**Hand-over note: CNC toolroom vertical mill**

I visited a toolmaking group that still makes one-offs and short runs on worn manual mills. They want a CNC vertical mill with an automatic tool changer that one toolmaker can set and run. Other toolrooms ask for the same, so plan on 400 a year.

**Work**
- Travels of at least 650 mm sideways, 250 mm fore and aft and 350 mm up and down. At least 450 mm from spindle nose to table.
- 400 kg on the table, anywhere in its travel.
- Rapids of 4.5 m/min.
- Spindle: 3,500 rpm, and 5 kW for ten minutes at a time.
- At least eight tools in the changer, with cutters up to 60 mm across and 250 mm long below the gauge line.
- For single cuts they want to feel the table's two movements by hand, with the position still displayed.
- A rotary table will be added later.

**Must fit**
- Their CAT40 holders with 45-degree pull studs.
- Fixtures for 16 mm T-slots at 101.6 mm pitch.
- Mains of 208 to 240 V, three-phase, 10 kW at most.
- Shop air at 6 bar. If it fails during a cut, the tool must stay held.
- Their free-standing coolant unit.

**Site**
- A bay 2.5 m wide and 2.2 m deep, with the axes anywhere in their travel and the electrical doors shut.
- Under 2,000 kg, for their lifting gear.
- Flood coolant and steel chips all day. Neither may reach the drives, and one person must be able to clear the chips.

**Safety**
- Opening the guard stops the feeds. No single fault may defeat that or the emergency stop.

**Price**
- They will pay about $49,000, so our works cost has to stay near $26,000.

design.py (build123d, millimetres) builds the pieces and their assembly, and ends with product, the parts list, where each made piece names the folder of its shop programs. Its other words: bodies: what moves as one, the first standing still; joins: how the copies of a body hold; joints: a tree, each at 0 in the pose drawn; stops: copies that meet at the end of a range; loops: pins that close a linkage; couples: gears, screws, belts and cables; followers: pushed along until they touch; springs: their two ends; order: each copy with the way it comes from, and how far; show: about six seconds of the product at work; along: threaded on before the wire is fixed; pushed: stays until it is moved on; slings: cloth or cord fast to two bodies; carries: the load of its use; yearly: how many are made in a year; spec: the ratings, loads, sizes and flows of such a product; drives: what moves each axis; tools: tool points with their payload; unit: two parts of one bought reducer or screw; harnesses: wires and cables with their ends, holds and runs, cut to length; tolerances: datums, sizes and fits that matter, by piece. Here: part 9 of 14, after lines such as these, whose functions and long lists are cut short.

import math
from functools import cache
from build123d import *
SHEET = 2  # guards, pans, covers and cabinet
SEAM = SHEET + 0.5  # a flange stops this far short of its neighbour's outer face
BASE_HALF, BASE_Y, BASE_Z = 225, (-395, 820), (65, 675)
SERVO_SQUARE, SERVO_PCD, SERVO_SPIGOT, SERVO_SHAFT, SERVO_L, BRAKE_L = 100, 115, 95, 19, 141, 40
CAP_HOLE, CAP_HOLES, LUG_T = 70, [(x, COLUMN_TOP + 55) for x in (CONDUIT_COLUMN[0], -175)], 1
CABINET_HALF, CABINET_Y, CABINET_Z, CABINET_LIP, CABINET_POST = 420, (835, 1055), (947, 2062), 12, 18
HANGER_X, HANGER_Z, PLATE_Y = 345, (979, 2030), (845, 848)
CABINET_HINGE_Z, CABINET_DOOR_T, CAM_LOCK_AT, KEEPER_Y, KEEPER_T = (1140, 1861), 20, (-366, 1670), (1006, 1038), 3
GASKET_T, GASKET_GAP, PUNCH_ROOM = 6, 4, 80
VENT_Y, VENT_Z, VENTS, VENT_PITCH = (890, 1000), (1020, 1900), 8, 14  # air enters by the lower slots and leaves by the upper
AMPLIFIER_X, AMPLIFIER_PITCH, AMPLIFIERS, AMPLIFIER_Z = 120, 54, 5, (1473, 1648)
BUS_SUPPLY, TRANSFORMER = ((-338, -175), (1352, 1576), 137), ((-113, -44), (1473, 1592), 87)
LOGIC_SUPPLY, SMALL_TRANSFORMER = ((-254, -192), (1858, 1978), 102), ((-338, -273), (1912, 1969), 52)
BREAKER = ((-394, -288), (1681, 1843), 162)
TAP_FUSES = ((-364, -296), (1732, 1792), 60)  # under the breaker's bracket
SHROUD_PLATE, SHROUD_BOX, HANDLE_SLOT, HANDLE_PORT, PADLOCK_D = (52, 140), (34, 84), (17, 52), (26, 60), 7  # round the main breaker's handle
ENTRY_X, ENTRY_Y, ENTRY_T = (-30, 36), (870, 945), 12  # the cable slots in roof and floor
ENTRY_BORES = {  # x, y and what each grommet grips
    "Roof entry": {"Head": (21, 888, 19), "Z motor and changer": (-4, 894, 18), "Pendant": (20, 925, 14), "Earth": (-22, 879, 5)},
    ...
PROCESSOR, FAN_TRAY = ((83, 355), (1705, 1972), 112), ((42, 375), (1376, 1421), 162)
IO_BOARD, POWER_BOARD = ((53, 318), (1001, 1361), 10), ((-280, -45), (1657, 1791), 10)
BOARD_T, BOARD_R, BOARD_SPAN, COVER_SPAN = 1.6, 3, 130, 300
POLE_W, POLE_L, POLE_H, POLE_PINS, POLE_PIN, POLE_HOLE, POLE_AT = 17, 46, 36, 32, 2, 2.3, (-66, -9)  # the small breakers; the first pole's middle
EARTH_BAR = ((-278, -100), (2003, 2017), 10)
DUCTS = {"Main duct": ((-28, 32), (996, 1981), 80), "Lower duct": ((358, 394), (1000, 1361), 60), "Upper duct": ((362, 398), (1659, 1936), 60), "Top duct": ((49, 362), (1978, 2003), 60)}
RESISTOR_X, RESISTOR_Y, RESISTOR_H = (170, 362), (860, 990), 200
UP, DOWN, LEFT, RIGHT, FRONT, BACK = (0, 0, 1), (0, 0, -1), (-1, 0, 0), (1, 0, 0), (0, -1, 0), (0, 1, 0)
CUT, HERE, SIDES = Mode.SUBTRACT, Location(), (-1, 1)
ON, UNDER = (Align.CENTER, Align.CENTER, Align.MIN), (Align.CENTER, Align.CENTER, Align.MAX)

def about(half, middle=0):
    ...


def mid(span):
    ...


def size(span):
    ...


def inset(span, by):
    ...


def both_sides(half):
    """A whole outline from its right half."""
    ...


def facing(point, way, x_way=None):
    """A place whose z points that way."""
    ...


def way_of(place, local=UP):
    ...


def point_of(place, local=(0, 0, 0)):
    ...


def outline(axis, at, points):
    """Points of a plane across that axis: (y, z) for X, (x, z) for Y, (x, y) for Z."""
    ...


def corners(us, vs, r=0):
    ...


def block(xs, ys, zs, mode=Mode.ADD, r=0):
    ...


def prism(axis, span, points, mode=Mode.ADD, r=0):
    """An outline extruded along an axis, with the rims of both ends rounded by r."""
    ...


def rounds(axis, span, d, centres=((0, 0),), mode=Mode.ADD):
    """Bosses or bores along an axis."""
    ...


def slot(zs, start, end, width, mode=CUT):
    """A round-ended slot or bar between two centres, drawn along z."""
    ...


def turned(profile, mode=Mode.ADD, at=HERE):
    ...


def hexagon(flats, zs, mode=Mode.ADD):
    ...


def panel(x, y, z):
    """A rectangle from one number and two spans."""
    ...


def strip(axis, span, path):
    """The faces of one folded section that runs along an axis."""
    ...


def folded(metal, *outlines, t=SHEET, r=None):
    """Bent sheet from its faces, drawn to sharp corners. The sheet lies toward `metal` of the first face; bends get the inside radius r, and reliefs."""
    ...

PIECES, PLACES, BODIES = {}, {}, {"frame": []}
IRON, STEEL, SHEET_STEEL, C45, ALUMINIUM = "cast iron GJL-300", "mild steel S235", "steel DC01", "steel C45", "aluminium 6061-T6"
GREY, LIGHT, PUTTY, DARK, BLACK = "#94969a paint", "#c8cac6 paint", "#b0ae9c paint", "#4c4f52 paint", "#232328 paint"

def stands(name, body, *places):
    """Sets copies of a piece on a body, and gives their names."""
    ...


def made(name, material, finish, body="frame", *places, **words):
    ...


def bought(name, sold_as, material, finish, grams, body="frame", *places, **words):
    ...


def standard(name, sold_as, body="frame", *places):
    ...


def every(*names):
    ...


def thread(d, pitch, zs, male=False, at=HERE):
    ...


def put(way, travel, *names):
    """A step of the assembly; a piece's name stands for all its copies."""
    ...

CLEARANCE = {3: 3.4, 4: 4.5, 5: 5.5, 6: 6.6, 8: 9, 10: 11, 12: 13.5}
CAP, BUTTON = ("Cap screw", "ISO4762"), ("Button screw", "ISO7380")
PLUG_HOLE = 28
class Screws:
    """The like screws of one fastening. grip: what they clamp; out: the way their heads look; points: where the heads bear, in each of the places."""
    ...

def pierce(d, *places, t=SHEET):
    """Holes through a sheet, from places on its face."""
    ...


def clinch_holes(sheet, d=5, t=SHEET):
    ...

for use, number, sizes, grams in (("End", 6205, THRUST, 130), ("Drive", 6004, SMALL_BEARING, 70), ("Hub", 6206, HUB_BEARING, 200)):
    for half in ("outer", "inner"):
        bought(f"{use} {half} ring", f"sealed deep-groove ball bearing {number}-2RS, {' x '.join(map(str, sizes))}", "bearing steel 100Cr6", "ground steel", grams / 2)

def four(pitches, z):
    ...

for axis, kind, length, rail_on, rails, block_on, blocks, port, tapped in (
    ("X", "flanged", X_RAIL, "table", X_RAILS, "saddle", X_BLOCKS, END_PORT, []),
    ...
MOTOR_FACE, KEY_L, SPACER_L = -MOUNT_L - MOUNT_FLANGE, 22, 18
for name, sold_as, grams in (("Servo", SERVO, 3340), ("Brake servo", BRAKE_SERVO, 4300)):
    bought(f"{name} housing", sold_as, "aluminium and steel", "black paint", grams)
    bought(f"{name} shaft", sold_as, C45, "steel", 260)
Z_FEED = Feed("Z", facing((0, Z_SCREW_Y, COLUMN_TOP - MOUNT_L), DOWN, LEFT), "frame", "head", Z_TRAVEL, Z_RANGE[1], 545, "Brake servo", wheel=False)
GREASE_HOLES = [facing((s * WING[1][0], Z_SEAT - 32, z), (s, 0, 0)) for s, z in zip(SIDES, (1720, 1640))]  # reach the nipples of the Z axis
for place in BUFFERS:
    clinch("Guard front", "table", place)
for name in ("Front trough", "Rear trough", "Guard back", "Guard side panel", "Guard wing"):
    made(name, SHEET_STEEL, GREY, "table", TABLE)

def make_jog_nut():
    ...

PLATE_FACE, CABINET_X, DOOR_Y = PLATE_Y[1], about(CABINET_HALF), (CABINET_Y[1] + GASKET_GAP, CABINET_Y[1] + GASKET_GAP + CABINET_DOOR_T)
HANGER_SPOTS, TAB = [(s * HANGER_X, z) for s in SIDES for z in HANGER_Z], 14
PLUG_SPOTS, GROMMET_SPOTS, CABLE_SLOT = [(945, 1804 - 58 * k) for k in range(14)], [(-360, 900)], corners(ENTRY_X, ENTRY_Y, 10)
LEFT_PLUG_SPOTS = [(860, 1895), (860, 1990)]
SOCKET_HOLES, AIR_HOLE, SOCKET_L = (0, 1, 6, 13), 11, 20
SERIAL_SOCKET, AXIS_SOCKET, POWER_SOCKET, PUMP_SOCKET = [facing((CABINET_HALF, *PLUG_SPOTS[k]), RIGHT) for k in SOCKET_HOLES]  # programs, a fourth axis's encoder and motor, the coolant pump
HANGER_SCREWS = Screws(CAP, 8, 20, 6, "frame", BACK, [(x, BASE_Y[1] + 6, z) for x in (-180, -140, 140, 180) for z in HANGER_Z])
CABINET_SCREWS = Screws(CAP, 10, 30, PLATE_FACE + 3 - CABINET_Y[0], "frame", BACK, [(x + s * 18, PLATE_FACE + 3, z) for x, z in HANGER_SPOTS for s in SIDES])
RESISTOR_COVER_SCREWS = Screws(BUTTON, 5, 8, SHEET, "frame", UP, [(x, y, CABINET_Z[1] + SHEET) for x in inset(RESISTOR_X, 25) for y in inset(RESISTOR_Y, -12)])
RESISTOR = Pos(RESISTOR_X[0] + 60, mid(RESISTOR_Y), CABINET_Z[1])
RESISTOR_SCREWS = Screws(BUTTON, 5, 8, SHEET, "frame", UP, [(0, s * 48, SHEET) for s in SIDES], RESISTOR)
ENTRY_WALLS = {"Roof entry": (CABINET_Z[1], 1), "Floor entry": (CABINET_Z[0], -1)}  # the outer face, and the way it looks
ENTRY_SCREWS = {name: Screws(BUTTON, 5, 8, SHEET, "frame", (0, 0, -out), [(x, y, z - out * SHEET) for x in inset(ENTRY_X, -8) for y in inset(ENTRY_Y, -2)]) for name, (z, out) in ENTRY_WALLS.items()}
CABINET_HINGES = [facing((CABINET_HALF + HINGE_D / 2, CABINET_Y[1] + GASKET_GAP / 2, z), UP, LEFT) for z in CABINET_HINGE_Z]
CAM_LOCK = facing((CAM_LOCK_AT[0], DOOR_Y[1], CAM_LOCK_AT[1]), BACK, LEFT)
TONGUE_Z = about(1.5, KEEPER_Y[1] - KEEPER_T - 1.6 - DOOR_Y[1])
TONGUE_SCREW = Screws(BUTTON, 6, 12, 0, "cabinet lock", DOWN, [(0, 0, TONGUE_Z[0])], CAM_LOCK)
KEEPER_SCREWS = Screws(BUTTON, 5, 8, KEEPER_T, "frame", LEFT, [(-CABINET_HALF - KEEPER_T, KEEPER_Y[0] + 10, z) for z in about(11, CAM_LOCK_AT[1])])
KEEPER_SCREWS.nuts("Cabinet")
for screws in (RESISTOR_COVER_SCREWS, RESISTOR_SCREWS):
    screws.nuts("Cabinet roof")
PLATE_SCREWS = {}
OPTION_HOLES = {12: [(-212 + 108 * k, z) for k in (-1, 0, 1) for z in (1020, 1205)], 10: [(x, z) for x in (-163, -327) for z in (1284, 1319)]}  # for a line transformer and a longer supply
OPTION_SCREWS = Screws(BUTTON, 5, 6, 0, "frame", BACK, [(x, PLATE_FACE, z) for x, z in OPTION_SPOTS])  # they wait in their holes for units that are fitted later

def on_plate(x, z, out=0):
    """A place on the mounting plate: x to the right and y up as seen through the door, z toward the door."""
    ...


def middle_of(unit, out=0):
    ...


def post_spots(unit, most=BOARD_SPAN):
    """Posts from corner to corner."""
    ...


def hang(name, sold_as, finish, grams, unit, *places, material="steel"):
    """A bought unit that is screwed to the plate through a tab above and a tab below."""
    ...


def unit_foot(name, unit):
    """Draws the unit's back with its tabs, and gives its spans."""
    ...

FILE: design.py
def make_cabinet_hanger():
    with BuildPart() as hanger:
        block(about(HANGER_X + 55), (BASE_Y[1], CABINET_Y[0]), about(25))
        HANGER_SCREWS.drill(PLACES["Cabinet hanger"][0], sunk=12)
        CABINET_SCREWS.tap(PLACES["Cabinet hanger"][0])
    return hanger.part


def bolt_pad(thick):
    with BuildPart() as pad:
        prism("Y", (0, thick), corners(about(32), about(14), 6))
        rounds("Y", (0, thick), CLEARANCE[10], [(s * 18, 0) for s in SIDES], CUT)
    return pad.part


def make_plate_spacer():
    return bolt_pad(PLATE_Y[0] - CABINET_Y[0] - SHEET)


def make_plate_washer():
    return bolt_pad(3)


def make_mounting_plate():
    with BuildPart() as plate:
        prism("Y", PLATE_Y, corners(about(CABINET_HALF - 20), inset(CABINET_Z, CABINET_LIP + 2), 5))
        CABINET_SCREWS.drill()
        clinch_holes("Mounting plate", t=size(PLATE_Y))
        OPTION_SCREWS.tap(HERE)
        for d, spots in OPTION_HOLES.items():
            rounds("Y", PLATE_Y, d, spots, CUT)
        rounds("Y", PLATE_Y, 4, [(place.position.X, place.position.Z) for name in ("Board standoff", "Cover standoff") for place in PLACES[name]], CUT)
    return plate.part


def make_hole_plug():
    with BuildPart() as plug:
        turned([(0, 2), (30, 2), (32, 0), (27.9, 0), (27.9, -SHEET - 0.1), (29, -SHEET - 0.1), (27, -9), (25, -9), (25, 0), (0, 0)])
    return plug.part


def make_cam_lock_body():
    with BuildPart() as body:
        turned([(12.1, -18), (22, -18), (22, 0), (28, 0), (26, 5), (17, 5), (17, -7), (12.1, -7)])
    return body.part


def make_cam_lock_nut():
    return make_jog_nut()


def make_panel_socket():
    with BuildPart() as socket:
        turned([(0, 22), (28, 22, 2), (28, 3), (35, 3), (35, 0), (27, 0), (27, -12), (20, -12), (16, -SOCKET_L), (0, -SOCKET_L)])
    return socket.part


def make_axis_socket_nut():
    with BuildPart() as nut:
        hexagon(32, (-SHEET - 4, -SHEET))
        rounds("Z", (-SOCKET_L, 0), 27, mode=CUT)
    return nut.part


def make_cam_lock_insert():
    """Its 8 square lies sunk in the body's cup, where only the cabinet's key turns it."""
    with BuildPart() as insert:
        turned([(0, TONGUE_Z[1]), (18, TONGUE_Z[1]), (18, -18.1), (12, -18.1), (12, -6.9), (16.8, -6.9), (16.8, -4), (0, -4)])
        for zs in ((-4, 4.5), TONGUE_Z):
            block(about(4), about(4), zs)
        TONGUE_SCREW.tap()
    return insert.part


def make_cam_lock_tongue():
    with BuildPart() as tongue:
        slot(TONGUE_Z, (0, 0), (24, 0), 18, Mode.ADD)
        block(about(4), about(4), TONGUE_Z, CUT)
        for s in SIDES:  # ramps that draw the door onto its gasket
            prism("X", (11, 33), [(s * 3, TONGUE_Z[1]), (s * 9, TONGUE_Z[1]), (s * 9, TONGUE_Z[1] - 2)], CUT)
    return tongue.part


def make_lock_keeper():
    """Reaches in through a slot in the wall; the lock's tongue turns behind it."""
    outside = -CABINET_HALF - KEEPER_T
    with BuildPart() as keeper:
        folded(RIGHT, *strip("Z", about(20, CAM_LOCK_AT[1]), [(outside, KEEPER_Y[0]), (outside, KEEPER_Y[1]), (CAM_LOCK_AT[0] - 14, KEEPER_Y[1])]), t=KEEPER_T)
        KEEPER_SCREWS.drill()
    return keeper.part


def resistor_wall(side, xs, top, *flanges):
    """A slotted wall on its foot."""
    y, foot = RESISTOR_Y[side > 0], CABINET_Z[1] + SHEET
    folded((0, -side, 0), *strip("X", xs, [(y, top), (y, foot), (y + 22 * side, foot)]), *flanges)
    with BuildSketch(Plane.XZ.offset(-y)) as slots:
        with Locations((mid(RESISTOR_X), foot + RESISTOR_H / 2 + 2)), GridLocations(54, 15, 3, 11):
            SlotOverall(42, 8)
    extrude(slots.sketch, amount=SHEET, both=True, mode=CUT)
    RESISTOR_COVER_SCREWS.drill()


def make_resistor_cover():
    top = CABINET_Z[1] + RESISTOR_H
    with BuildPart() as cover:
        resistor_wall(-1, RESISTOR_X, top, panel(RESISTOR_X, RESISTOR_Y, top), *(panel(x, RESISTOR_Y, (CABINET_Z[1] + 10, top - SEAM)) for x in RESISTOR_X))
        prism("X", about(SHEET, RESISTOR_X[0]), corners(about(20, mid(RESISTOR_Y)), about(45, CABINET_Z[1]), 15), CUT)  # for the leads
    return cover.part


def make_resistor_back():
    with BuildPart() as back:
        resistor_wall(1, inset(RESISTOR_X, SHEET), CABINET_Z[1] + RESISTOR_H - SHEET)
    return back.part


def make_brake_resistor():
    with BuildPart() as resistor:
        block(about(32), about(56), (0, SHEET))
        turned([(0, SHEET), (40, SHEET), (40, 20), (60, 20), (60, 170), (0, 170)])
        RESISTOR_SCREWS.drill()
    return resistor.part


AMPLIFIER = (about(22), AMPLIFIER_Z, 137)


def side_vents(x, deep, columns, rows):
    with Locations(facing((x, 0, deep / 2), RIGHT, UP)), GridLocations(deep / (columns + 1), 18, columns, rows):
        Box(16, 5, 2 * SHEET, mode=CUT)


def make_amplifier(name):
    with BuildPart() as unit:
        xs, ys, deep = unit_foot(name, AMPLIFIER)
        block((xs[0], 10), ys, (0, deep - 12))
        side_vents(10, deep - 12, 3, 9)
        block((xs[0] + 4, 4), (ys[0] + 6, ys[0] + 76), (deep - 12, deep))  # terminals: motor, bus in, bus onward
        block((xs[0] + 8, 2), (ys[1] - 60, ys[1] - 10), (deep - 12, deep - 4))  # signal sockets
    return unit.part


def make_bus_supply():
    with BuildPart() as unit:
        xs, ys, deep = unit_foot("Bus supply", BUS_SUPPLY)
        block(xs, ys, (0, deep))
        for s in SIDES:
            block(about(45), (s * ys[1], s * (ys[1] + 12)), (60, 85))  # terminals
            side_vents(s * xs[1], deep, 4, 11)
        rounds("Z", (deep - SHEET, deep), 6, [(-52, 77), (63, 40)], CUT)  # lamps: fault, bus on
    return unit.part


def make_tap_fuse_holder():
    """Its caps look out of the open side of the breaker's bracket."""
    with BuildPart() as unit:
        xs, ys, deep = unit_foot("Tap fuse holder", TAP_FUSES)
        block(xs, ys, (0, deep))
        rounds("X", (xs[0] - 12, xs[0]), 20, [(s * 14, deep - 14) for s in SIDES])
    return unit.part


def transformer(name, sizes):
    with BuildPart() as unit:
        xs, ys, deep = unit_foot(name, sizes)
        block(inset(xs, -10), about(ys[1] * 0.55), (SHEET, deep - 16))  # core
        block(inset(xs, 8), inset(ys, 6), (SHEET, deep - SHEET), r=5)  # windings
        block(xs, ys, (deep - SHEET - 1, deep))  # terminal cover
    return unit.part


def make_control_transformer():
    return transformer("Control transformer", TRANSFORMER)


def make_contactor_transformer():
    return transformer("Contactor transformer", SMALL_TRANSFORMER)


def make_logic_supply():
    with BuildPart() as unit:
        xs, ys, deep = unit_foot("Logic supply", LOGIC_SUPPLY)
        block((xs[0], xs[0] + 14), ys, (0, deep))
        block(xs, (ys[0] + 24, ys[0] + 26), (0, deep))
        block((xs[0], xs[1] - 8), (-14, 40), (20, deep - 14))
    return unit.part


def make_main_breaker():
    xs, ys, deep = about(size(BREAKER[0]) / 2), about(size(BREAKER[1]) / 2), BREAKER_DEPTH
    with BuildPart() as unit:
        block(xs, ys, (0, deep))
        block(about(8), about(6, -14), (deep, deep + DOOR_SKIN + 24))  # handle, off
        for s in SIDES:
            for k in (-1, 0, 1):
                block(about(12, 35 * k), (s * (ys[1] - 20), s * ys[1]), (deep - 25, deep), CUT)  # lugs
        BREAKER_SCREWS.drill(sunk=deep)
        HANDLE_SCREWS.tap(PLACES["Main breaker"][0])
    return unit.part


def centred(sizes, r=0):
    return corners(about(sizes[0] / 2), about(sizes[1] / 2), r)


def make_handle_shroud():
    """Walls the handle off from the cabinet. Two cheeks reach through the door, and a padlock across them keeps the handle off."""
    cheek = HANDLE_SLOT[0] / 2
    with BuildPart() as shroud:
        prism("Z", (0, SHEET), centred(SHROUD_PLATE))
        prism("Z", (0, SHROUD_RIM), centred(SHROUD_BOX, 3))
        prism("Z", (0, SHROUD_RIM), centred(HANDLE_SLOT), CUT)
        for s in SIDES:
            block(about(10), (s * 57, s * SHROUD_PLATE[1] / 2), (0, SHEET), CUT)  # over the middle lugs
            prism("X", (s * cheek, s * (cheek + SHEET)), both_sides([(HANDLE_SLOT[1] / 2, SHROUD_RIM), (HANDLE_SLOT[1] / 2, DOOR_SKIN + 16, 5)]))
        rounds("X", about(cheek + SHEET), PADLOCK_D, [(-3, DOOR_SKIN + 9)], CUT)
        HANDLE_SCREWS.drill()
    return shroud.part


def make_handle_gasket():
    with BuildPart() as gasket:
        prism("Z", (0, GASKET_T), centred(SHROUD_BOX, 3))
        prism("Z", (0, GASKET_T), centred(HANDLE_PORT, 2), CUT)
    return gasket.part


def make_breaker_bracket():
    half = size(BREAKER[1]) / 2 + 12
    with BuildPart() as bracket:
        folded(DOWN, *strip("X", about(size(BREAKER[0]) / 2 + 4), [(-half - 24, SHEET), (-half, SHEET), (-half, BREAKER_SEAT), (half, BREAKER_SEAT), (half, SHEET), (half + 24, SHEET)]))
        PLATE_SCREWS["Breaker bracket"].drill()
        clinch_holes("Breaker bracket", 4)
        openings("Breaker bracket")
    return bracket.part


def make_fan_tray():
    """The shelf under the amplifiers; its front lip anchors the motor cables."""
    xs, (low, high), deep = about(size(FAN_TRAY[0]) / 2), about(size(FAN_TRAY[1]) / 2), FAN_TRAY[2]
    with BuildPart() as tray:
        folded(UP, *strip("X", xs, [(low, 0), (high, 0), (high, deep), (low, deep)]))
        rounds("Y", about(SHEET, high), 114, [(x, deep / 2) for x in FAN_X], CUT)
        rounds("Z", (deep - SHEET, deep), 14, [(k * 144, low + 14) for k in (-1, 0, 1)], CUT)
        PLATE_SCREWS["Fan tray"].drill()
        clinch_holes("Fan tray", 4)
    return tray.part


def make_fan():
    with BuildPart() as fan:
        prism("Z", (0, 25), corners(about(60), about(60), 6))
        rounds("Z", (0, 25), 114, mode=CUT)
        rounds("Z", (0, 25), 44)
        with Locations((0, 0, 12)), PolarLocations(39, 7):
            Box(38, 22, 1.5, rotation=(35, 0, 0))
        FAN_SCREWS.drill()
    return fan.part


def bare_board(unit, thick=BOARD_T, most=BOARD_SPAN):
    with BuildPart() as board:
        prism("Z", (0, thick), corners(about(size(unit[0]) / 2), about(size(unit[1]) / 2), BOARD_R))
        rounds("Z", (0, thick), CLEARANCE[4], post_spots(unit, most), CUT)
    return board.part


def make_io_board():
    return bare_board(IO_BOARD)


def pole_pins(poles):
    """Line and load pin of each pole, from the first pole's middle."""
    return [(k * POLE_W, -s * POLE_PINS / 2) for k in range(poles) for s in SIDES]


def small_breaker(poles):
    with BuildPart() as breaker:
        block((0.2 - POLE_W / 2, (poles - 0.5) * POLE_W - 0.2), about(POLE_L / 2), (0, POLE_H))
        prism("X", about(3), [(2, POLE_H), (14, POLE_H), (17, POLE_H + 11, 1), (12, POLE_H + 13, 1)])  # toggle
        rounds("Z", (-BOARD_T - 2, 0), POLE_PIN, pole_pins(poles))
        rounds("Z", (POLE_H - 5, POLE_H), 3, [(k * POLE_W, s * 19) for k in range(poles) for s in SIDES], CUT)
    return breaker.part


def make_double_breaker():
    return small_breaker(2)


def make_single_breaker():
    return small_breaker(1)


def make_power_board():
    with BuildPart() as board:
        add(bare_board(POWER_BOARD))
        rounds("Z", (0, BOARD_T), POLE_HOLE, [(POLE_AT[0] + x, POLE_AT[1] + y) for x, y in pole_pins(5)], CUT)
    return board.part


def make_processor_board():
    return bare_board(PROCESSOR_BOARD)


def make_processor_cover():  # all four posts stand in its corners
    with BuildPart() as cover:
        add(bare_board(PROCESSOR, SHEET, COVER_SPAN))
        rounds("Z", (0, SHEET), CLEARANCE[3], [(x + 20, y) for x, y in CARD_SPOTS], CUT)
        clinch_holes("Processor cover", 4)
    return cover.part


def standoff(length):
    with BuildPart() as post:
        hexagon(7, (0, length))
        rounds("Z", (-6, 0), 4)
        rounds("Z", (length - 7, length), 4, mode=CUT)
    return post.part


def make_board_standoff():
    return standoff(IO_BOARD[2])


def make_cover_standoff():
    return standoff(PROCESSOR[2] - SHEET)


def make_earth_bar():
    with BuildPart() as bar:
        block(about(size(EARTH_BAR[0]) / 2), about(size(EARTH_BAR[1]) / 2), (0, EARTH_BAR[2]))
        rounds("Z", (0, EARTH_BAR[2]), 4, EARTH_POINTS, CUT)
        PLATE_SCREWS["Earth bar"].drill()
    return bar.part


def make_duct(name):
    """A slotted wiring duct, drawn along y."""
    (wide, long), deep = sorted(size(span) for span in DUCTS[name][:2]), DUCTS[name][2]
    with BuildPart() as part:
        prism("Y", about(long / 2), both_sides([(wide / 2, 0), (wide / 2, deep - 2), (wide / 2 - 2, deep - 2), (wide / 2 - 2, 2)]))
        with Locations((0, 0, 10)), GridLocations(1, 25, 1, int(long / 25) - 1) as slots:
            Box(wide, 9, deep, align=ON, mode=CUT)
        for side, y in ((side, z - mid(DUCTS[name][1])) for duct, side, z in DUCT_GAPS if duct == name):
            near = [slot.position.Y for slot in slots.local_locations if abs(slot.position.Y - y) < 45]
            block(about(2, -side * (wide / 2 - 1)), (min(near), max(near)), (10, deep), CUT)
        PLATE_SCREWS[name].drill()
    return part.part


def make_duct_lid(name):
    (wide, long), deep = sorted(size(span) for span in DUCTS[name][:2]), DUCTS[name][2]
    with BuildPart() as lid:
        prism("Y", about(long / 2), both_sides([(wide / 2 - 3.5, deep - 2), (wide / 2 - 3.5, deep - 8), (wide / 2 - 2, deep - 8), (wide / 2 - 2, deep - 2), (wide / 2, deep - 2), (wide / 2, deep)]))
    return lid.part


BREAKER_DEPTH, FAN_X, EARTH_POINTS = 82, about(75), [(13 * k, 0) for k in range(-5, 6)]
BREAKER_SEAT, PROCESSOR_BOARD = BREAKER[2] - BREAKER_DEPTH, (inset(PROCESSOR[0], 16), inset(PROCESSOR[1], 16), IO_BOARD[2])
DOOR_SKIN = DOOR_Y[1] - PLATE_FACE - BREAKER[2]  # from the main breaker's face
SHROUD_RIM = DOOR_SKIN - SHEET - GASKET_GAP
FANS = [middle_of(FAN_TRAY) * facing((x, size(FAN_TRAY[1]) / 2 - SHEET, FAN_TRAY[2] / 2), FRONT, RIGHT) for x in FAN_X]
BOARDS = {"IO board": IO_BOARD, "Power board": POWER_BOARD, "Processor board": PROCESSOR_BOARD}
for name in ("Cabinet", "Cabinet roof", "Cabinet floor", "Resistor cover", "Resistor back"):
    made(name, SHEET_STEEL, LIGHT if "Cabinet" in name else GREY, "frame", HERE)
for name in ("Cabinet door", "Door pocket"):
    made(name, SHEET_STEEL, LIGHT, "cabinet door", HERE)
made("Cabinet hanger", STEEL, GREY, "frame", *(Pos(0, 0, z) for z in HANGER_Z))
made("Plate spacer", STEEL, LIGHT, "frame", *(Pos(x, CABINET_Y[0] + SHEET, z) for x, z in HANGER_SPOTS))
made("Plate washer", STEEL, "zinc steel", "frame", *(Pos(x, PLATE_FACE, z) for x, z in HANGER_SPOTS))
made("Lock keeper", SHEET_STEEL, BLACK, "frame", HERE)
made("Mounting plate", "galvanised steel DX51D", "zinc steel", "frame", HERE)
made("Breaker bracket", "galvanised steel DX51D", "zinc steel", "frame", middle_of(BREAKER))
made("Fan tray", SHEET_STEEL, "#a5a59e paint", "frame", middle_of(FAN_TRAY))
made("Processor cover", SHEET_STEEL, "#c4c2a0 zinc steel", "frame", middle_of(PROCESSOR, PROCESSOR[2] - SHEET))
made("Earth bar", "brass C360", "brass", "frame", middle_of(EARTH_BAR), threads=[thread(4, 0.7, (0, EARTH_BAR[2]), at=Pos(*spot)) for spot in EARTH_POINTS])
AMPLIFIER_PLACES = [on_plate(AMPLIFIER_X + k * AMPLIFIER_PITCH, mid(AMPLIFIER_Z)) for k in range(AMPLIFIERS)]
# The spindle motor takes 20 A rms, 29 A at the crest, for its 5.6 kW
hang("Spindle amplifier", "vector amplifier for induction motors, 320 V dc bus, 22 A rms without end, 60 A peak, fan-cooled", "zinc steel", 1600, AMPLIFIER, AMPLIFIER_PLACES[0])
hang("Servo amplifier", "brushless amplifier, 320 V dc bus, 30 A peak", "zinc steel", 1300, AMPLIFIER, *AMPLIFIER_PLACES[1:])
hang("Tap fuse holder", "fuse base, 2 poles, push-in terminals 10 mm2, with screw caps and fuses 10 x 38, 8 A gG, 500 V", "black plastic", 160, TAP_FUSES, material="PA66")
hang("Bus supply", "dc bus supply 230 V to 320 V, 9 kW, with contactor and brake chopper", "#b9c6cc zinc steel", 6500, BUS_SUPPLY)
hang("Control transformer", "control transformer 230 V to 115 V, 350 VA", "#d2a850 zinc steel", 4800, TRANSFORMER)
hang("Contactor transformer", "control transformer 230 V to 24 V, 40 VA", "#d2a850 zinc steel", 900, SMALL_TRANSFORMER)
hang("Logic supply", "open-frame power supply 115 V to 5, 12 and 24 V dc, 200 W", "aluminium", 800, LOGIC_SUPPLY)
PLATE_SCREWS["Breaker bracket"] = Screws(BUTTON, 5, 8, SHEET, "frame", UP, four((70, size(BREAKER[1]) + 52), SHEET), middle_of(BREAKER))
PLATE_SCREWS["Fan tray"] = Screws(BUTTON, 5, 8, SHEET, "frame", UP, [(k * 144, 14 - size(FAN_TRAY[1]) / 2, SHEET) for k in (-1, 0, 1)], middle_of(FAN_TRAY))
PLATE_SCREWS["Earth bar"] = Screws(CAP, 5, 16, EARTH_BAR[2], "frame", UP, [(s * 81, 0, EARTH_BAR[2]) for s in SIDES], middle_of(EARTH_BAR))
BREAKER_SCREWS = Screws(CAP, 4, 25, 20, "frame", UP, four((76, 100), 20), middle_of(BREAKER, BREAKER_SEAT))
HANDLE_SCREWS = Screws(BUTTON, 4, 10, SHEET, "frame", UP, four((35, 128), SHEET), middle_of(BREAKER, BREAKER[2]))
FAN_SCREWS = Screws(CAP, 4, 30, 25, "frame", UP, four((105, 105), 25), *FANS)
BREAKER_SCREWS.nuts("Breaker bracket")
FAN_SCREWS.nuts("Fan tray")
bought("Main breaker", "moulded-case circuit breaker, 3 poles, 240 V 40 A, with handle extension and two-hole load lugs", "BMC", "#2e2f31 plastic", 1600, "frame", middle_of(BREAKER, BREAKER_SEAT),
       threads=HANDLE_SCREWS.threads(middle_of(BREAKER, BREAKER_SEAT)))
bought("Handle shroud", "through-door padlocking shroud for the main breaker's handle", "PA66-GF30", "#e8e4d8 plastic", 190, "frame", middle_of(BREAKER, BREAKER[2]))
bought("Handle gasket", "self-adhesive foam gasket 34 x 84 x 6", "EPDM foam", "light grey rubber", 1, "frame", middle_of(BREAKER, BREAKER[2] + SHROUD_RIM))
bought("Vent filter", "self-adhesive filter frame 126 x 120 with a washable mat, class G3", "polyester", "grey plastic", 20, "frame", *(Pos(SHEET - CABINET_HALF, 0, z) for z in VENT_Z))
for name, bores in ENTRY_BORES.items():
    bought(name, f"split cable entry plate 96 x 95, IP54, with {len(bores)} slit grommets", "PA6", "black plastic", 110, "frame", HERE, threads=ENTRY_SCREWS[name].threads())
bought("Fan", "axial fan 120 x 25, 115 V 14 W", "PBT", "black plastic", 330, "frame", *FANS)
bought("Brake resistor", "wire-wound brake resistor 8 ohm 600 W, on a foot", "ceramic", "#4d6a55 paint", 1100, "frame", RESISTOR)
bought("Door gasket", "self-adhesive foam strip 12 x 6, 3860 long", "EPDM foam", "light grey rubber", 40, "frame", HERE)
bought("Hole plug", "snap-in hole plug 28", "PA6", "black plastic", 3, "frame", *(facing((CABINET_HALF, *spot), RIGHT) for k, spot in enumerate(PLUG_SPOTS) if k not in (*SOCKET_HOLES, AIR_HOLE)))
for name, poles, place in (  # four different inserts, so that no plug fits another's socket
    ("Axis socket", "signal insert, 12 poles", AXIS_SOCKET), ("Axis power socket", "power insert, 5 poles and earth, 630 V 28 A", POWER_SOCKET),
    ("Serial socket", "signal insert, 6 poles", SERIAL_SOCKET), ("Pump socket", "2 poles and earth, 250 V 10 A", PUMP_SOCKET),
):
    bought(name, f"panel socket M23, {poles}, with dust cap, barrel M27 x 1", "zinc", "nickel", 60, "frame", place, threads=[thread(27, 1, (0, -12), True)])
bought("Axis socket nut", "panel nut M27 x 1", "brass", "nickel", 9, "frame", AXIS_SOCKET, POWER_SOCKET, SERIAL_SOCKET, PUMP_SOCKET, threads=[thread(27, 1, (-SHEET, -SHEET - 4))])
CABINET_PLUGS, ROOF_PLUGS, GREASE_PLUGS = every("Hole plug"), stands("Hole plug", "frame", *(Pos(*spot, CABINET_Z[1]) for spot in GROMMET_SPOTS)), stands("Hole plug", "frame", *GREASE_HOLES)
LEFT_PLUGS = stands("Hole plug", "frame", *(facing((-CABINET_HALF, *spot), LEFT) for spot in LEFT_PLUG_SPOTS))
bought("Cam lock body", "quarter-turn cabinet lock 22, worked by a key with an 8 square socket", "zinc", "black paint", 40, "cabinet door", CAM_LOCK, threads=[thread(22, 1.5, (0, -18), True)])
bought("Cam lock tongue", "quarter-turn cabinet lock 22, worked by a key with an 8 square socket", "steel", "zinc steel", 15, "cabinet lock", CAM_LOCK)
bought("Cam lock insert", "quarter-turn cabinet lock 22, worked by a key with an 8 square socket", "zinc", "black paint", 70, "cabinet lock", CAM_LOCK, threads=TONGUE_SCREW.threads())
bought("Cam lock nut", "panel nut M22 x 1.5", "brass", "nickel", 12, "cabinet door", CAM_LOCK, threads=[thread(22, 1.5, (-SHEET, -SHEET - 6))])
stands("Hinge pin half", "frame", *CABINET_HINGES)
stands("Hinge socket half", "cabinet door", *CABINET_HINGES)
for name, unit, by, most in (("Board standoff", IO_BOARD, BOARDS.values(), BOARD_SPAN), ("Cover standoff", (0, 0, PROCESSOR[2] - SHEET), [PROCESSOR], COVER_SPAN)):
    bought(name, f"hexagon standoff M4 x {unit[2]}, male and female", "brass", "nickel", 1 + unit[2] / 3, "frame", *(middle_of(board) * Pos(*spot) for board in by for spot in post_spots(board, most)),
           threads=[thread(4, 0.7, (0, -6), True), thread(4, 0.7, (unit[2], unit[2] - 7))])
BOARD_SCREWS = {name: Screws(BUTTON, 4, 6, BOARD_T, "frame", UP, [(*spot, BOARD_T) for spot in post_spots(unit)], middle_of(unit, unit[2])) for name, unit in BOARDS.items()}
PROCESSOR_COVER_SCREWS = Screws(BUTTON, 4, 6, SHEET, "frame", UP, [(*spot, PROCESSOR[2]) for spot in post_spots(PROCESSOR, COVER_SPAN)], middle_of(PROCESSOR))
CARD_SPOTS = [(-105, 112), (86, 112), (-105, -107), (86, -88)]  # screws for a card that is fitted later
CARD_SCREWS = Screws(BUTTON, 4, 6, 0, "frame", UP, outline("Z", PROCESSOR[2], CARD_SPOTS), middle_of(PROCESSOR))
CARD_SCREWS.nuts("Processor cover")
for name, unit in BOARDS.items():
    made(name, "FR4", "#1f7a4a plastic", "frame", middle_of(unit, unit[2]))
for name, poles, firsts in (("Double breaker", 2, (0, 3)), ("Single breaker", 1, (2,))):
    bought(name, f"magnetic circuit breaker with board pins, {poles}-pole, 250 V 5 A", "PBT", "black plastic", 30 * poles, "frame",
           *(PLACES["Power board"][0] * Pos(POLE_AT[0] + k * POLE_W, POLE_AT[1], BOARD_T) for k in firsts))
for name, unit in DUCTS.items():
    wide, long = sorted(size(span) for span in unit[:2])
    place = middle_of(unit) * Rot(0, 0, 90 * (size(unit[0]) == long))
    bought(name, f"slotted wiring duct {wide} x {unit[2]}, {long} long", "PVC", "#858b98 plastic", round(long * 0.45), "frame", place)
    bought(f"{name} lid", f"clip-on lid for a wiring duct {wide}, {long} long", "PVC", "#858b98 plastic", round(long * 0.15), "frame", place)
    PLATE_SCREWS[name] = Screws(BUTTON, 5, 8, SHEET, "frame", UP, [(0, s * (long / 2 - 40), SHEET) for s in SIDES], place)
for screws in PLATE_SCREWS.values():
    screws.nuts("Mounting plate", t=size(PLATE_Y))


# ---------------------------------------------------------------- sockets of the boards
DRIVEN = ("S", "A", "Z", "Y", "X")  # spindle, fourth axis and feeds, in the order of their amplifiers
AMPLIFIER_OF = dict(zip(DRIVEN, every("Spindle amplifier", "Servo amplifier")))
SPARE_INPUTS = [f"SPARE_{k}" for k in range(1, 8)]

def pairs(*signals):
    return [f"{signal}{pole}" for signal in signals for pole in "+-"]


def sensor_nets(*signals):
    return [net for signal in signals for net in ("+24S", "GND", signal)]


def encoder_nets(axis):
    return ["+5V", "GND", *pairs(f"{axis}_A", f"{axis}_B", f"{axis}_INDEX")]


def command_nets(axis):
    return pairs(f"{axis}_IU", f"{axis}_IV", f"{axis}_ON", f"{axis}_OK")


def serial_nets(unit):
    return ["+5V", "GND", "+12V", "GND", *pairs(f"{unit}_TX", f"{unit}_RX")]


DC_NETS, BUS_CONTROL = ["+24V", "+24V", "+12V", "+5V", "GND", "GND", "GND", "GND"], ["CONTACTOR", "AC0", "+24S", "BUS_OK"]
IO_FEED = ["+24V", "+24V", "AC24", "LATCH", "COIL", "CONTACTOR", "GND", "GND", "+24S", "BUS_OK", "PUMP", None]
IO_LINK, AMPLIFIER_FEED = ["CLOCK", "GND", "TO_IO", "FROM_IO", "STROBE", "BLANK"], ["+24A", "RUN", "GND"]
PENDANT_NETS = ["+24S", "STOP", "START", "HOLD", "RED", "GREEN", "AC24", "LATCH", "COIL", "STOP_2"]
HEAD_NETS = [*sensor_nets("CLAMPED", "RELEASED"), "+24S", "VALVE", "+24S", "BUTTON"]
CHANGER_NETS = [*pairs("SHUTTLE", "CAROUSEL"), *sensor_nets("SHUTTLE_OUT", "SHUTTLE_IN", "COUNT"), "POCKET_ONE"]
DOOR_NETS = ["STOP", "CHAIN", "STOP_2", "CHAIN_2"]
SOCKETS = {  # name: family, middle, turn, and the net on each pin
    "Power board": {
        "mains": ("JST VH", (55, 56), 0, ["L1", "L2"]),
        "small primary": ("JST VH", (82, 56), 0, ["T2", "T1"]),
        "logic supply": ("JST VH", (30, 56), 0, ["L115", "N115"]),
        "primary": ("JST VH", (-58, -56), 0, ["M1", "M2"]),
        "secondary": ("JST VH", (-28, -56), 0, ["S115", "N115"]),
        "fans": ("JST VH", (30, -56), 0, ["L115", "N115"]),
        "pump": ("JST VH", (82, -56), 0, ["P2", "P1"]),
        "small secondary": ("KK", (-50, 58), 0, ["AC24", "AC0"]),
        "dc": ("Mini-Fit", (-76, 57), 0, DC_NETS),
        "processor": ("Micro-Fit", (-104, 38), 90, ["+5V", "+12V", "GND", "GND"]),
        "io": ("Mini-Fit", (-104, 8), 90, IO_FEED),
        "bus supply": ("KK", (-104, -34), 90, BUS_CONTROL),
    },
    "IO board": {
        "feed": ("Mini-Fit", (102, 135), 90, IO_FEED),
        "changer": ("Mini-Fit", (102, 85), 90, CHANGER_NETS),
        "amplifiers": ("Mini-Fit", (102, 35), 90, [*AMPLIFIER_FEED, None]),
        "head": ("Micro-Fit", (102, -15), 90, HEAD_NETS),
        "pendant": ("Micro-Fit", (102, -63.5), 90, [*PENDANT_NETS[:5], None, *PENDANT_NETS[5:], None]),  # twelve ways, so that it can't be swapped with the head's ten
        "link": ("Micro-Fit", (102, -115), 90, IO_LINK),
        "table": ("KK", (-118, -135), 90, [*sensor_nets("X_HOME"), *DOOR_NETS]),
        **{signal.lower(): ("KK", (-118, -110 + 25 * k), 90, sensor_nets(signal)) for k, signal in enumerate(("Y_HOME", "Z_HOME"))},
        "air": ("KK", (-118, -35), 90, ["+24S", "AIR"]),
        **{signal.lower(): ("KK", (-118, 15 + 20 * k + 25 * (k > 1)), 90, sensor_nets(signal)) for k, signal in enumerate(SPARE_INPUTS, -1)},
        "m codes": ("pluggable", (-80, 168), 0, [f"M{k}_{contact}" for k in (21, 22) for contact in ("NC", "COM", "NO")]),
    },
    "Processor board": {
        **{f"{axis} encoder": ("Micro-Fit", (88, 92 - 23 * k), 90, encoder_nets(axis)) for k, axis in enumerate(DRIVEN)},
        **{unit.lower(): ("KK", (88, -23 - 23 * k), 90, serial_nets(unit)) for k, unit in enumerate(("SCREEN", "KEYPAD"))},  # another series, so that no encoder's plug fits on 12 V
        "link": ("Micro-Fit", (88, -68), 90, IO_LINK),
        "dc": ("Micro-Fit", (88, -88), 90, ["+5V", "+12V", "GND", "GND"]),
        **{f"{axis} command": ("Micro-Fit", (58 - 38 * k, -98), 0, command_nets(axis)) for k, axis in enumerate(DRIVEN)},
        "rs232": ("KK", (-30, 104), 0, ["RS232_TX", "RS232_RX", "GND"]),
    },
}


def socket_ref(board, name):
    return f"J{list(SOCKETS[board]).index(name) + 1}"


# ---------------------------------------------------------------- wiring
HARNESSES, FIXINGS, FIXING_STEPS, CRADLE_SCREWS, OPENINGS, DUCT_GAPS = [], [], {}, {}, {}, []
MOUNT_W, MOUNT_H, CRADLE_EYE, BUSHING_L, STUD_SEAT = 20, 5, 11, 20, 1
COLOURS = {"PE": "green-yellow", "L1": "black", "L2": "black", "L3": "black", "U": "red", "V": "white", "W": "black", "DC+": "red", "DC-": "black", "GND": "black", "+5V": "red", "+12V": "yellow",
           "+24V": "orange", "+24A": "yellow", "+24S": "brown", "N115": "white"}
CORES = ("white", "brown", "green", "yellow", "grey", "pink", "blue", "red", "black", "violet")  # DIN 47100
PHASES, WINDINGS, BRAKE, BUS = ["L1", "L2", "L3"], ["U", "V", "W", "PE"], pairs("BRAKE"), pairs("DC")
DATA, SENSOR_LEAD, SWITCH_LEAD, FEED_CABLE = "8x0.14 screened flex cable, twisted pairs", "3x0.34 flex cable", "2x0.34 flex cable", "4x1 screened flex cable"
CROSSING, IN_DUCT, STRAP_REACH, STRAP_Z = PLATE_FACE + 58, {"in": "Main duct-1"}, 35.5, 1900
BUS_IN, BUS_ONWARD, LUG_Y = 58, 69, (991, 1003)  # an amplifier's bus terminals above its lower end; the two holes of the breaker's load lugs
BUSHINGS = {"Conduit bushing": 22, "Changer bushing": 16, "Mains bushing": 16.6, "Tap bushing": 12.5, "Sleeve bushing": 10, "Lead bushing": 8, "Sensor bushing": 5}  # what they grip
CUT_LIST = {
    "Mains": {"low to middle": 252, "middle to high": 252, "high to jacket": 80, "jacket to breaker": 205, "jacket to earth": 325, "plant to floor": 2190, "floor to low": 360},
    "Line": {"high to middle": 111, "middle to low": 111, "breaker to high": 160, "low to supply": 305},
    "Control tap": {"breaker to bracket": 200, "bracket to fuses": 60},
    "Control feed": {"fuses to mains": 165},
    "DC bus": {"near to far": 85, "supply to near": 186, "far to S": 508},
    **{f"{axis} bus link": {f"{before} to {axis}": 80} for before, axis in zip(DRIVEN, DRIVEN[1:])},
    "Amplifier feed": {"amplifiers to S": 587, "S to A": 70, "A to Z": 70, "Z to Y": 70, "Y to X": 70},
    "S command": {"board to amplifier": 125},
    "A command": {"board to amplifier": 120},
    "Z command": {"board to amplifier": 115},
    "Y command": {"board to amplifier": 120},
    "X command": {"board to amplifier": 120},
    "Primary": {"unit to board": 145},
    "Secondary": {"unit to board": 145},
    "Small primary": {"unit to board": 175},
    "Small secondary": {"unit to board": 280},
    "Logic supply": {"unit to board": 130},
    "Logic rails": {"tie to dc": 120, "supply to tie": 120},
    "IO feed": {"io to feed": 524},
    "IO link": {"processor to io": 883},
    "Contactor": {"bus supply to tie": 150, "tie to unit": 135},
    "Fans": {"tray to fan 1": 230, "tray to fan 2": 60, "fans to board": 145, "board to tray": 414},
    "Brake resistor": {"resistor to roof": 155, "roof to supply": 754},
    "Earth": {"bar 0 to tie": 72, "bar 1 to tie": 85, "bar 2 to tie": 100, "tie to entry": 71, "entry to column": 165, "tie to cabinet": 155, "tie to supply": 1102},
    "Door earth": {"wall to door": 260},
    "Head": {"cabinet to drives": 449, "drives to S jacket": 243, "S jacket to S amplifier": 80, "column to entry": 270, "entry to cabinet": 74, "cabinet to count": 190, "gland to stand": 695, "column to air in": 895,
             "drives to head": 450, "inside to encoder post": 495, "encoder post to encoder": 90, "inside to button post": 490, "inside to clamped": 345, "inside to released": 360,
             "inside to valve": 190, "inside to air out": 225, "button post to button": 135, "stand to column": 285, "gland to inside": 240, "inside to S motor": 118},
    "Cylinder air": {"valve to elbow": 255},
    "Z motor and changer": {"column to Z encoder": 350, "column to Z motor": 325, "column to cover": 355, "column to entry": 305, "entry to cabinet": 120, "cabinet to Z count": 197, "cabinet to drives": 402,
                            "drives to Z jacket": 377, "drives to changer": 352, "Z jacket to Z amplifier": 70, "cover to motor": 375, "motor to carriage": 335, "arm to shuttle_out": 335,
                            "arm to shuttle_in": 270, "carriage to carousel": 120, "carriage to socket": 315, "motor to arm": 195, "motor to shuttle": 175},
    "Carousel sensors": {"plug to wall": 205, "wall to count": 79, "wall to pocket_one": 270},
    "Y motor": {"column to Y encoder": 180, "column to Y motor": 240, "Y jacket to Y amplifier": 80, "drives to Y jacket": 445, "drives to Y count": 639, "column to entry": 305,
                "entry to drives": 400},
    "Table": {"bracket to X encoder": 113, "bracket to panel": 855, "end 2 to bracket": 295, "bracket to X motor": 110, "end 0 to end 1": 158, "end 1 to end 2": 158, "guard to end 0": 160, "front 3 to guard": 85,
              "front 2 to front 3": 340, "front 1 to front 2": 340, "front 0 to front 1": 340, "door to front 0": 105, "panel to floor": 935, "floor to girder": 970, "inside to drives": 406,
              "floor to entry": 51, "entry to inside": 14, "inside to plate": 265, "plate to inputs": 165, "inputs to table": 105, "inputs to y input": 122, "drives to X jacket": 450, "drives to X count": 595, "X jacket to X amplifier": 80,
              "girder to x_home": 550, "girder to y_home": 250},
    "Z home": {"floor to input": 363, "z_home to entry": 1415, "entry to floor": 210},
    "Pressure switch": {"wall to air": 160, "switch to wall": 560},
    "Pendant": {"cabinet to pendant": 824, "column to entry": 285, "entry to cabinet": 200, "cabinet to screen": 190, "cabinet to keypad": 210, "top to column": 1900, "top to jacket": 56, "top to Screen": 250,
                "top to Keypad": 270, "upper to on": 145, "upper to off": 120, "upper to beacon": 400, "lower to start": 120, "lower to hold": 120, "jacket to stop": 80, "jacket to stop 2": 100, "jacket to lower": 205,
                "jacket to upper": 155},
    "Jog dial": {"unit to keypad": 115},
    "Load meter": {"unit to keypad": 220},
    "Fourth axis motor": {"A jacket to A motor": 270, "A jacket to A amplifier": 80},
    "Coolant": {"tail 1 to tail 2": 1150},
    "Z grease": {"nipple to nut": 170},
    "Processor feed": {"processor to dc": 211},
    "Fourth axis encoder": {"board to socket": 360},
    "Serial port": {"rs232 to socket": 245},
    "Pump outlet": {"pump to board": 150, "duct to wall": 145, "wall to socket": 210, "floor to socket": 170, "board to duct": 883},
    "Pan flush": {"tail to high": 320, "high to low": 307, "low to nozzle": 176},
    "X grease": {"front to rear": 66, "rear to nut": 46, "nipple to front": 78},
    "Y grease": {"nipple to rib": 185, "rib to nut": 195},
}
bought("Tie mount", "self-adhesive cable tie mount 20 x 20", "PA66", "black plastic", 1)
bought("Tie cradle", "screw-on cable tie cradle 22 x 12 with an eye for M5", "PA66", "black plastic", 2)
bought("Motor strap", "band clamp 52 with a loop for a 16 conduit", "stainless steel", "stainless steel", 22)
bought("Earth stud", "weld stud ISO 13918 PT M6 x 12", "steel", "copper", 3, threads=[thread(6, 1, (STUD_SEAT + 0.5, 12), True)])
standard("Earth nut", "ISO4032 M6")
for name, bore in BUSHINGS.items():
    bought(name, f"snap-in strain relief bushing for a 28 hole, grips {bore:g}", "PA66", "black plastic", 8)

def body_of(copy):
    return next(body for body, copies in BODIES.items() if copy in copies)


def piece_of(copy):
    return copy.rsplit("-", 1)[0]


def fixing(name, host, how, place, travel=14):
    """A small part on its host; gives its copy."""
    copy, = stands(name, body_of(host), place)
    FIXINGS.extend([[host, copy, how]] if how else [])
    FIXING_STEPS.setdefault(piece_of(host), []).append(put(way_of(place), travel, copy))
    return copy


def cradle(host, place):
    """Castings take screwed cradles, as adhesive mounts let go of oily iron."""
    copy, screw = fixing("Tie cradle", host, None, place), Screws(BUTTON, 5, 10, SHEET, body_of(host), UP, [(0, CRADLE_EYE, SHEET)], place)
    CRADLE_SCREWS.setdefault(piece_of(host), []).append(screw)
    FIXING_STEPS[piece_of(host)] += screw
    return copy


def fixed(*hosts):
    """The steps in which those pieces get their small parts."""
    return [step for host in hosts for step in FIXING_STEPS[host]]


def opening(sheet, place):
    OPENINGS.setdefault(sheet, []).append(PLACES[sheet][0].inverse() * place)
    return place


def openings(sheet):
    pierce(PLUG_HOLE, *OPENINGS[sheet])


def duct_wall(side, z, y=CROSSING, duct="Main duct"):
    """Where wires pass a duct's wall, its fingers are broken out."""
    DUCT_GAPS.append((duct, side, z))
    return DUCTS[duct][0][side > 0], y, z


class Harness:
    """Each end knows the net on each of its pins, so wires and cores join what two ends have in common."""

    def __init__(self, name, after="Brake resistor-1"):
        self.entry, self.nets, self.taken = {"name": name, "after": after, "ends": {}, "holds": {}, "runs": [], "wires": [], "cables": []}, {}, set()
        HARNESSES.append(self.entry)

    def __enter__(self):
        return self

    def __exit__(self, *_):
        pass

    def socket(self, key, board, name=None):
        """The crimps are threaded to the board, and go into their housing there."""
        self.entry["ends"][key] = {"board": f"{board} board-1", "ref": socket_ref(f"{board} board", name or key), "keyed": "label", "fitted_in_place": True}
        self.nets[key] = SOCKETS[f"{board} board"][name or key][3]

    def end(self, key, on, by, at, out, nets=(), **words):
        self.entry["ends"][key], self.nets[key] = {**({"on": on} if on else {}), "by": by, "at": at, "along" if by == "strip" else "out": out, **words}, nets

    def fork(self, key, at, along=UP, **words):
        self.entry["holds"][key] = {"at": at, "along": along, **words}

    def tie(self, key, foot, along, d, host="Mounting plate-1", out=BACK):
        place = facing(foot, out, along)
        mount = cradle(host, place) if PIECES[piece_of(host)]["material"] == IRON else fixing("Tie mount", host, "glue", place)
        self.fork(key, point_of(place, (0, 0, MOUNT_H + d / 2)), along, tie=mount)

    def bushing(self, key, name, sheet, at, out):
        self.fork(key, at, out, by=fixing(name, f"{sheet}-1", "snap", opening(sheet, facing(at, out))))

    def sensor(self, key, probe):
        self.end(key, probe.barrel[0], "M12 4", point_of(probe.at, (0, 0, -60)), way_of(probe.at, DOWN), ["+24S", None, "GND", key.upper()], keyed="label")

    def servo(self, feed):
        """Both sockets of a feed motor, and the encoder's on the processor board."""
        axis, back = feed.axis, MOTOR_FACE - SERVO_L - BRAKE_L * (feed is Z_FEED)
        for key, z, nets in (("encoder", 15, encoder_nets(axis)), ("motor", 50, WINDINGS + BRAKE * (feed is Z_FEED))):
            self.end(f"{axis} {key}", feed.motor[0], f"M17 {len(nets)}", point_of(feed.at, (SERVO_SQUARE / 2 + 15, 0, back + z)), way_of(feed.at, RIGHT), nets)
        self.socket(f"{axis} count", "Processor", f"{axis} encoder")
        self.cable(DATA, f"{axis} count", f"{axis} encoder", 0.15)

    def amplifier(self, axis, kind, gauge, amps):
        """The motor's cable, whose cores fan out to the amplifier's terminals."""
        k, nets = DRIVEN.index(axis), self.nets[f"{axis} motor"]
        self.end(f"{axis} amplifier", AMPLIFIER_OF[axis], "ferrule", amplifier_front(k, 50 - 3.5 * len(nets)), BACK, nets, row=DOWN, pitch=7)
        self.end(f"{axis} jacket", None, "strip", amplifier_front(k, -24), BACK, nets)
        self.run(f"{axis} jacket", f"{axis} amplifier")
        self.wires(gauge, f"{axis} jacket", f"{axis} amplifier", amps)
        self.cable(kind, f"{axis} jacket", f"{axis} motor", amps)

    def bus(self, axis, up):
        self.end(axis, AMPLIFIER_OF[axis], "ferrule", amplifier_front(DRIVEN.index(axis), up), BACK, BUS, row=RIGHT, pitch=10)

    def grommet(self, plate):
        """The hold "entry", where the harness enters the cabinet."""
        (x, y, _), (z, out) = ENTRY_BORES[plate][self.entry["name"]], ENTRY_WALLS[plate]
        self.fork("entry", (x, y, z + out * ENTRY_T / 2), by=f"{plate}-1")

    def grease(self, feed, point, *way, **later):
        """The tube from a nipple to a ball nut; later: the step after which that end is pushed in."""
        for key, copy in (("nipple", point.fitting[0]), ("nut", feed.copy["Grease fitting"][0])):
            place = PLACES["Grease fitting"][every("Grease fitting").index(copy)]
            self.end(key, copy, "fitting", point_of(place, (0, 0, 11)), way_of(place), **({"after": later[key]} if key in later else {}))
        self.run("nipple", *way, "nut")
        self.cable("PA hose 4x2.5", "nipple", "nut", d=4)

    def earth_bar(self, key, k, **words):
        self.end(key, "Earth bar-1", "ring M4", point_of(middle_of(EARTH_BAR, EARTH_BAR[2]), (*EARTH_POINTS[k], 0)), UP, ["PE"], row=BACK, **words)

    def earth_stud(self, key, host, at, axis, out):
        stud = fixing("Earth stud", host, "weld", facing(at, axis))
        fixing("Earth nut", host, None, facing(at, axis) * Pos(0, 0, STUD_SEAT + LUG_T))
        self.end(key, stud, "ring M6", point_of(facing(at, axis), (0, 0, STUD_SEAT)), out, ["PE"], row=axis)

    def run(self, *via, **words):
        """Ends and holds in turn, with the points between them; the free lengths come from the cut list."""
        stops, steps = [step for step in via if isinstance(step, str)], list(via)
        for a, b in zip(stops, stops[1:]):
            steps.insert(steps.index(a) + 1, CUT_LIST.get(self.entry["name"], {}).get(f"{a} to {b}", 0))
        self.entry["runs"].append({"via": steps, **words})

    def pin(self, key, net):
        """The first free pin with that net; two wires share the last."""
        pins = [str(k) for k, other in enumerate(self.nets[key], 1) if other == net]
        free = next((number for number in pins if (key, number) not in self.taken), pins[-1])
        self.taken.add((key, free))
        return free

    def shared(self, a, b):
        return [net for net in self.nets[b] if net and net in self.nets[a]]

    def wires(self, gauge, a, b, amps=0, nets=None):
        self.entry["wires"] += [[net, f"{a}.{self.pin(a, net)}", f"{b}.{self.pin(b, net)}", f"{gauge} {COLOURS.get(net, 'red')}", amps * (net not in ("PE", *BRAKE))] for net in nets or self.shared(a, b)]

    def cable(self, kind, a, b, amps=0, **words):
        nets = self.shared(a, b)
        cores = [[net, self.pin(a, net), self.pin(b, net), COLOURS.get(net, core) if "PE" in nets else core, amps * (net not in ("PE", *BRAKE))] for net, core in zip(nets, CORES)]
        self.entry["cables"].append({"kind": kind, "from": a, "to": b, **({"cores": cores} if cores else {}), **words})


def amplifier_front(k, up, out=0):
    return AMPLIFIER_X + k * AMPLIFIER_PITCH + 7, PLATE_FACE + AMPLIFIER[2] + out, AMPLIFIER_Z[0] + up


def tie_bridge(foot):
    block(about(5), about(3), (foot, MOUNT_H))
    block(about(3), about(3), (foot, MOUNT_H - 1.5), CUT)


def make_tie_mount():
    with BuildPart() as mount:
        prism("Z", (0, 1.5), corners(about(MOUNT_W / 2), about(MOUNT_W / 2), 2))
        tie_bridge(1.5)
    return mount.part


def make_tie_cradle():
    with BuildPart() as part:
        prism("Z", (0, SHEET), corners(about(6), (-5, CRADLE_EYE + 6), 3))
        rounds("Z", (0, SHEET), CLEARANCE[5], [(0, CRADLE_EYE)], CUT)
        tie_bridge(SHEET)
    return part.part


def make_motor_strap():
    with BuildPart() as strap:
        for d, loop, mode in ((54, 20, Mode.ADD), (52, 16, CUT)):
            rounds("Z", about(6), d, mode=mode)
            rounds("Y", about(6), loop, [(-STRAP_REACH, 0)], mode)
    return strap.part


def make_bushing(name):
    bore, half = BUSHINGS[name], BUSHING_L / 2
    with BuildPart() as bushing:
        turned([(bore, half), (28, half, 1), (28, 3), (33, 3), (33, 0), (27.9, 0), (27.9, -SHEET - 0.1), (29, -SHEET - 0.1), (26, -half), (bore, -half)])
    return bushing.part


def make_earth_stud():
    with BuildPart() as stud:
        turned([(0, 0), (12, 0), (12, STUD_SEAT), (6, STUD_SEAT), (6, 12, 0.5), (0, 12)])
    return stud.part


def make_earth_nut():
    with BuildPart() as nut:
        hexagon(10, (0, 5.2))
        rounds("Z", (0, 5.2), 6, mode=CUT)
    return nut.part


# Inside the cabinet
with Harness("Mains") as h:
    h.end("plant", None, "open", (-735, -520, 8), (-0.2, 1, 0), [*PHASES, "PE"])
    h.end("jacket", None, "strip", (-404, 965, 1880), UP, [*PHASES, "PE"])
    h.end("breaker", "Main breaker-1", "ferrule", (mid(BREAKER[0]), 997, BREAKER[1][1] - 20), UP, PHASES, row=RIGHT, pitch=35)
    h.earth_bar("earth", 10, mm2=10)  # a tubular lug 10 mm2 with an M4 eye
    h.bushing("floor", "Mains bushing", "Cabinet floor", (-395, 965, CABINET_Z[0]), DOWN)
    for key, z in (("low", 1300), ("middle", 1550), ("high", 1800)):
        h.tie(key, (SHEET - CABINET_HALF, 965, z), UP, 17, "Cabinet-1", RIGHT)
    h.run("plant", (-775, -330, 8), (-690, -330, 340), (-668, 300, 560), (-660, 480, 620), (-420, 930, 820), "floor", "low", "middle", "high", "jacket")
    h.run("jacket", (-375, 980, 1930), "breaker")
    h.run("jacket", (-390, 930, 1990), (-300, 875, 2045), "earth")
    h.cable("4x10 cable", "plant", "jacket", 23)
    h.wires("10 mm2", "jacket", "breaker", 23)
    h.wires("10 mm2", "jacket", "earth")

with Harness("Line") as h:
    h.end("breaker", "Main breaker-1", "ferrule", (mid(BREAKER[0]), LUG_Y[1], BREAKER[1][0] + 20), DOWN, PHASES, row=RIGHT, pitch=35)
    h.end("supply", "Bus supply-1", "ferrule", (-232, 920, BUS_SUPPLY[1][0] - 12), DOWN, PHASES, row=LEFT, pitch=12)
    for key, z in (("high", 1560), ("middle", 1450), ("low", 1340)):
        h.tie(key, (SHEET - CABINET_HALF, 1000, z), UP, 14, "Cabinet-1", RIGHT)
    h.run("breaker", (-380, 1003, 1630), "high", "middle", "low", (-350, 975, 1262), (-260, 930, 1262), "supply", cover="sleeve")
    h.wires("10 mm2", "breaker", "supply", 22)

with Harness("Control tap") as h:  # the full section as far as the fuses
    h.end("breaker", "Main breaker-1", "ferrule", (mid(BREAKER[0]) - 35 / 2, LUG_Y[0], BREAKER[1][0] + 20), DOWN, PHASES[:2], row=RIGHT, pitch=35)
    h.end("fuses", "Tap fuse holder-1", "ferrule", (mid(TAP_FUSES[0]), 885, TAP_FUSES[1][0]), DOWN, PHASES[:2], row=RIGHT, pitch=18)
    h.bushing("bracket", "Tap bushing", "Breaker bracket", (mid(TAP_FUSES[0]), 885, BREAKER[1][0] - 12), DOWN)
    h.run("breaker", (-350, 975, 1640), (-325, 910, 1625), "bracket", "fuses")
    h.wires("10 mm2", "breaker", "fuses", 4)

with Harness("Control feed") as h:
    h.end("fuses", "Tap fuse holder-1", "ferrule", (mid(TAP_FUSES[0]), 885, TAP_FUSES[1][1]), UP, PHASES[:2], row=RIGHT, pitch=18)
    h.socket("mains", "Power")
    h.run("fuses", (-295, 892, 1822), (-245, 915, 1810), "mains")
    h.wires("AWG16 600 V", "fuses", "mains", 4)
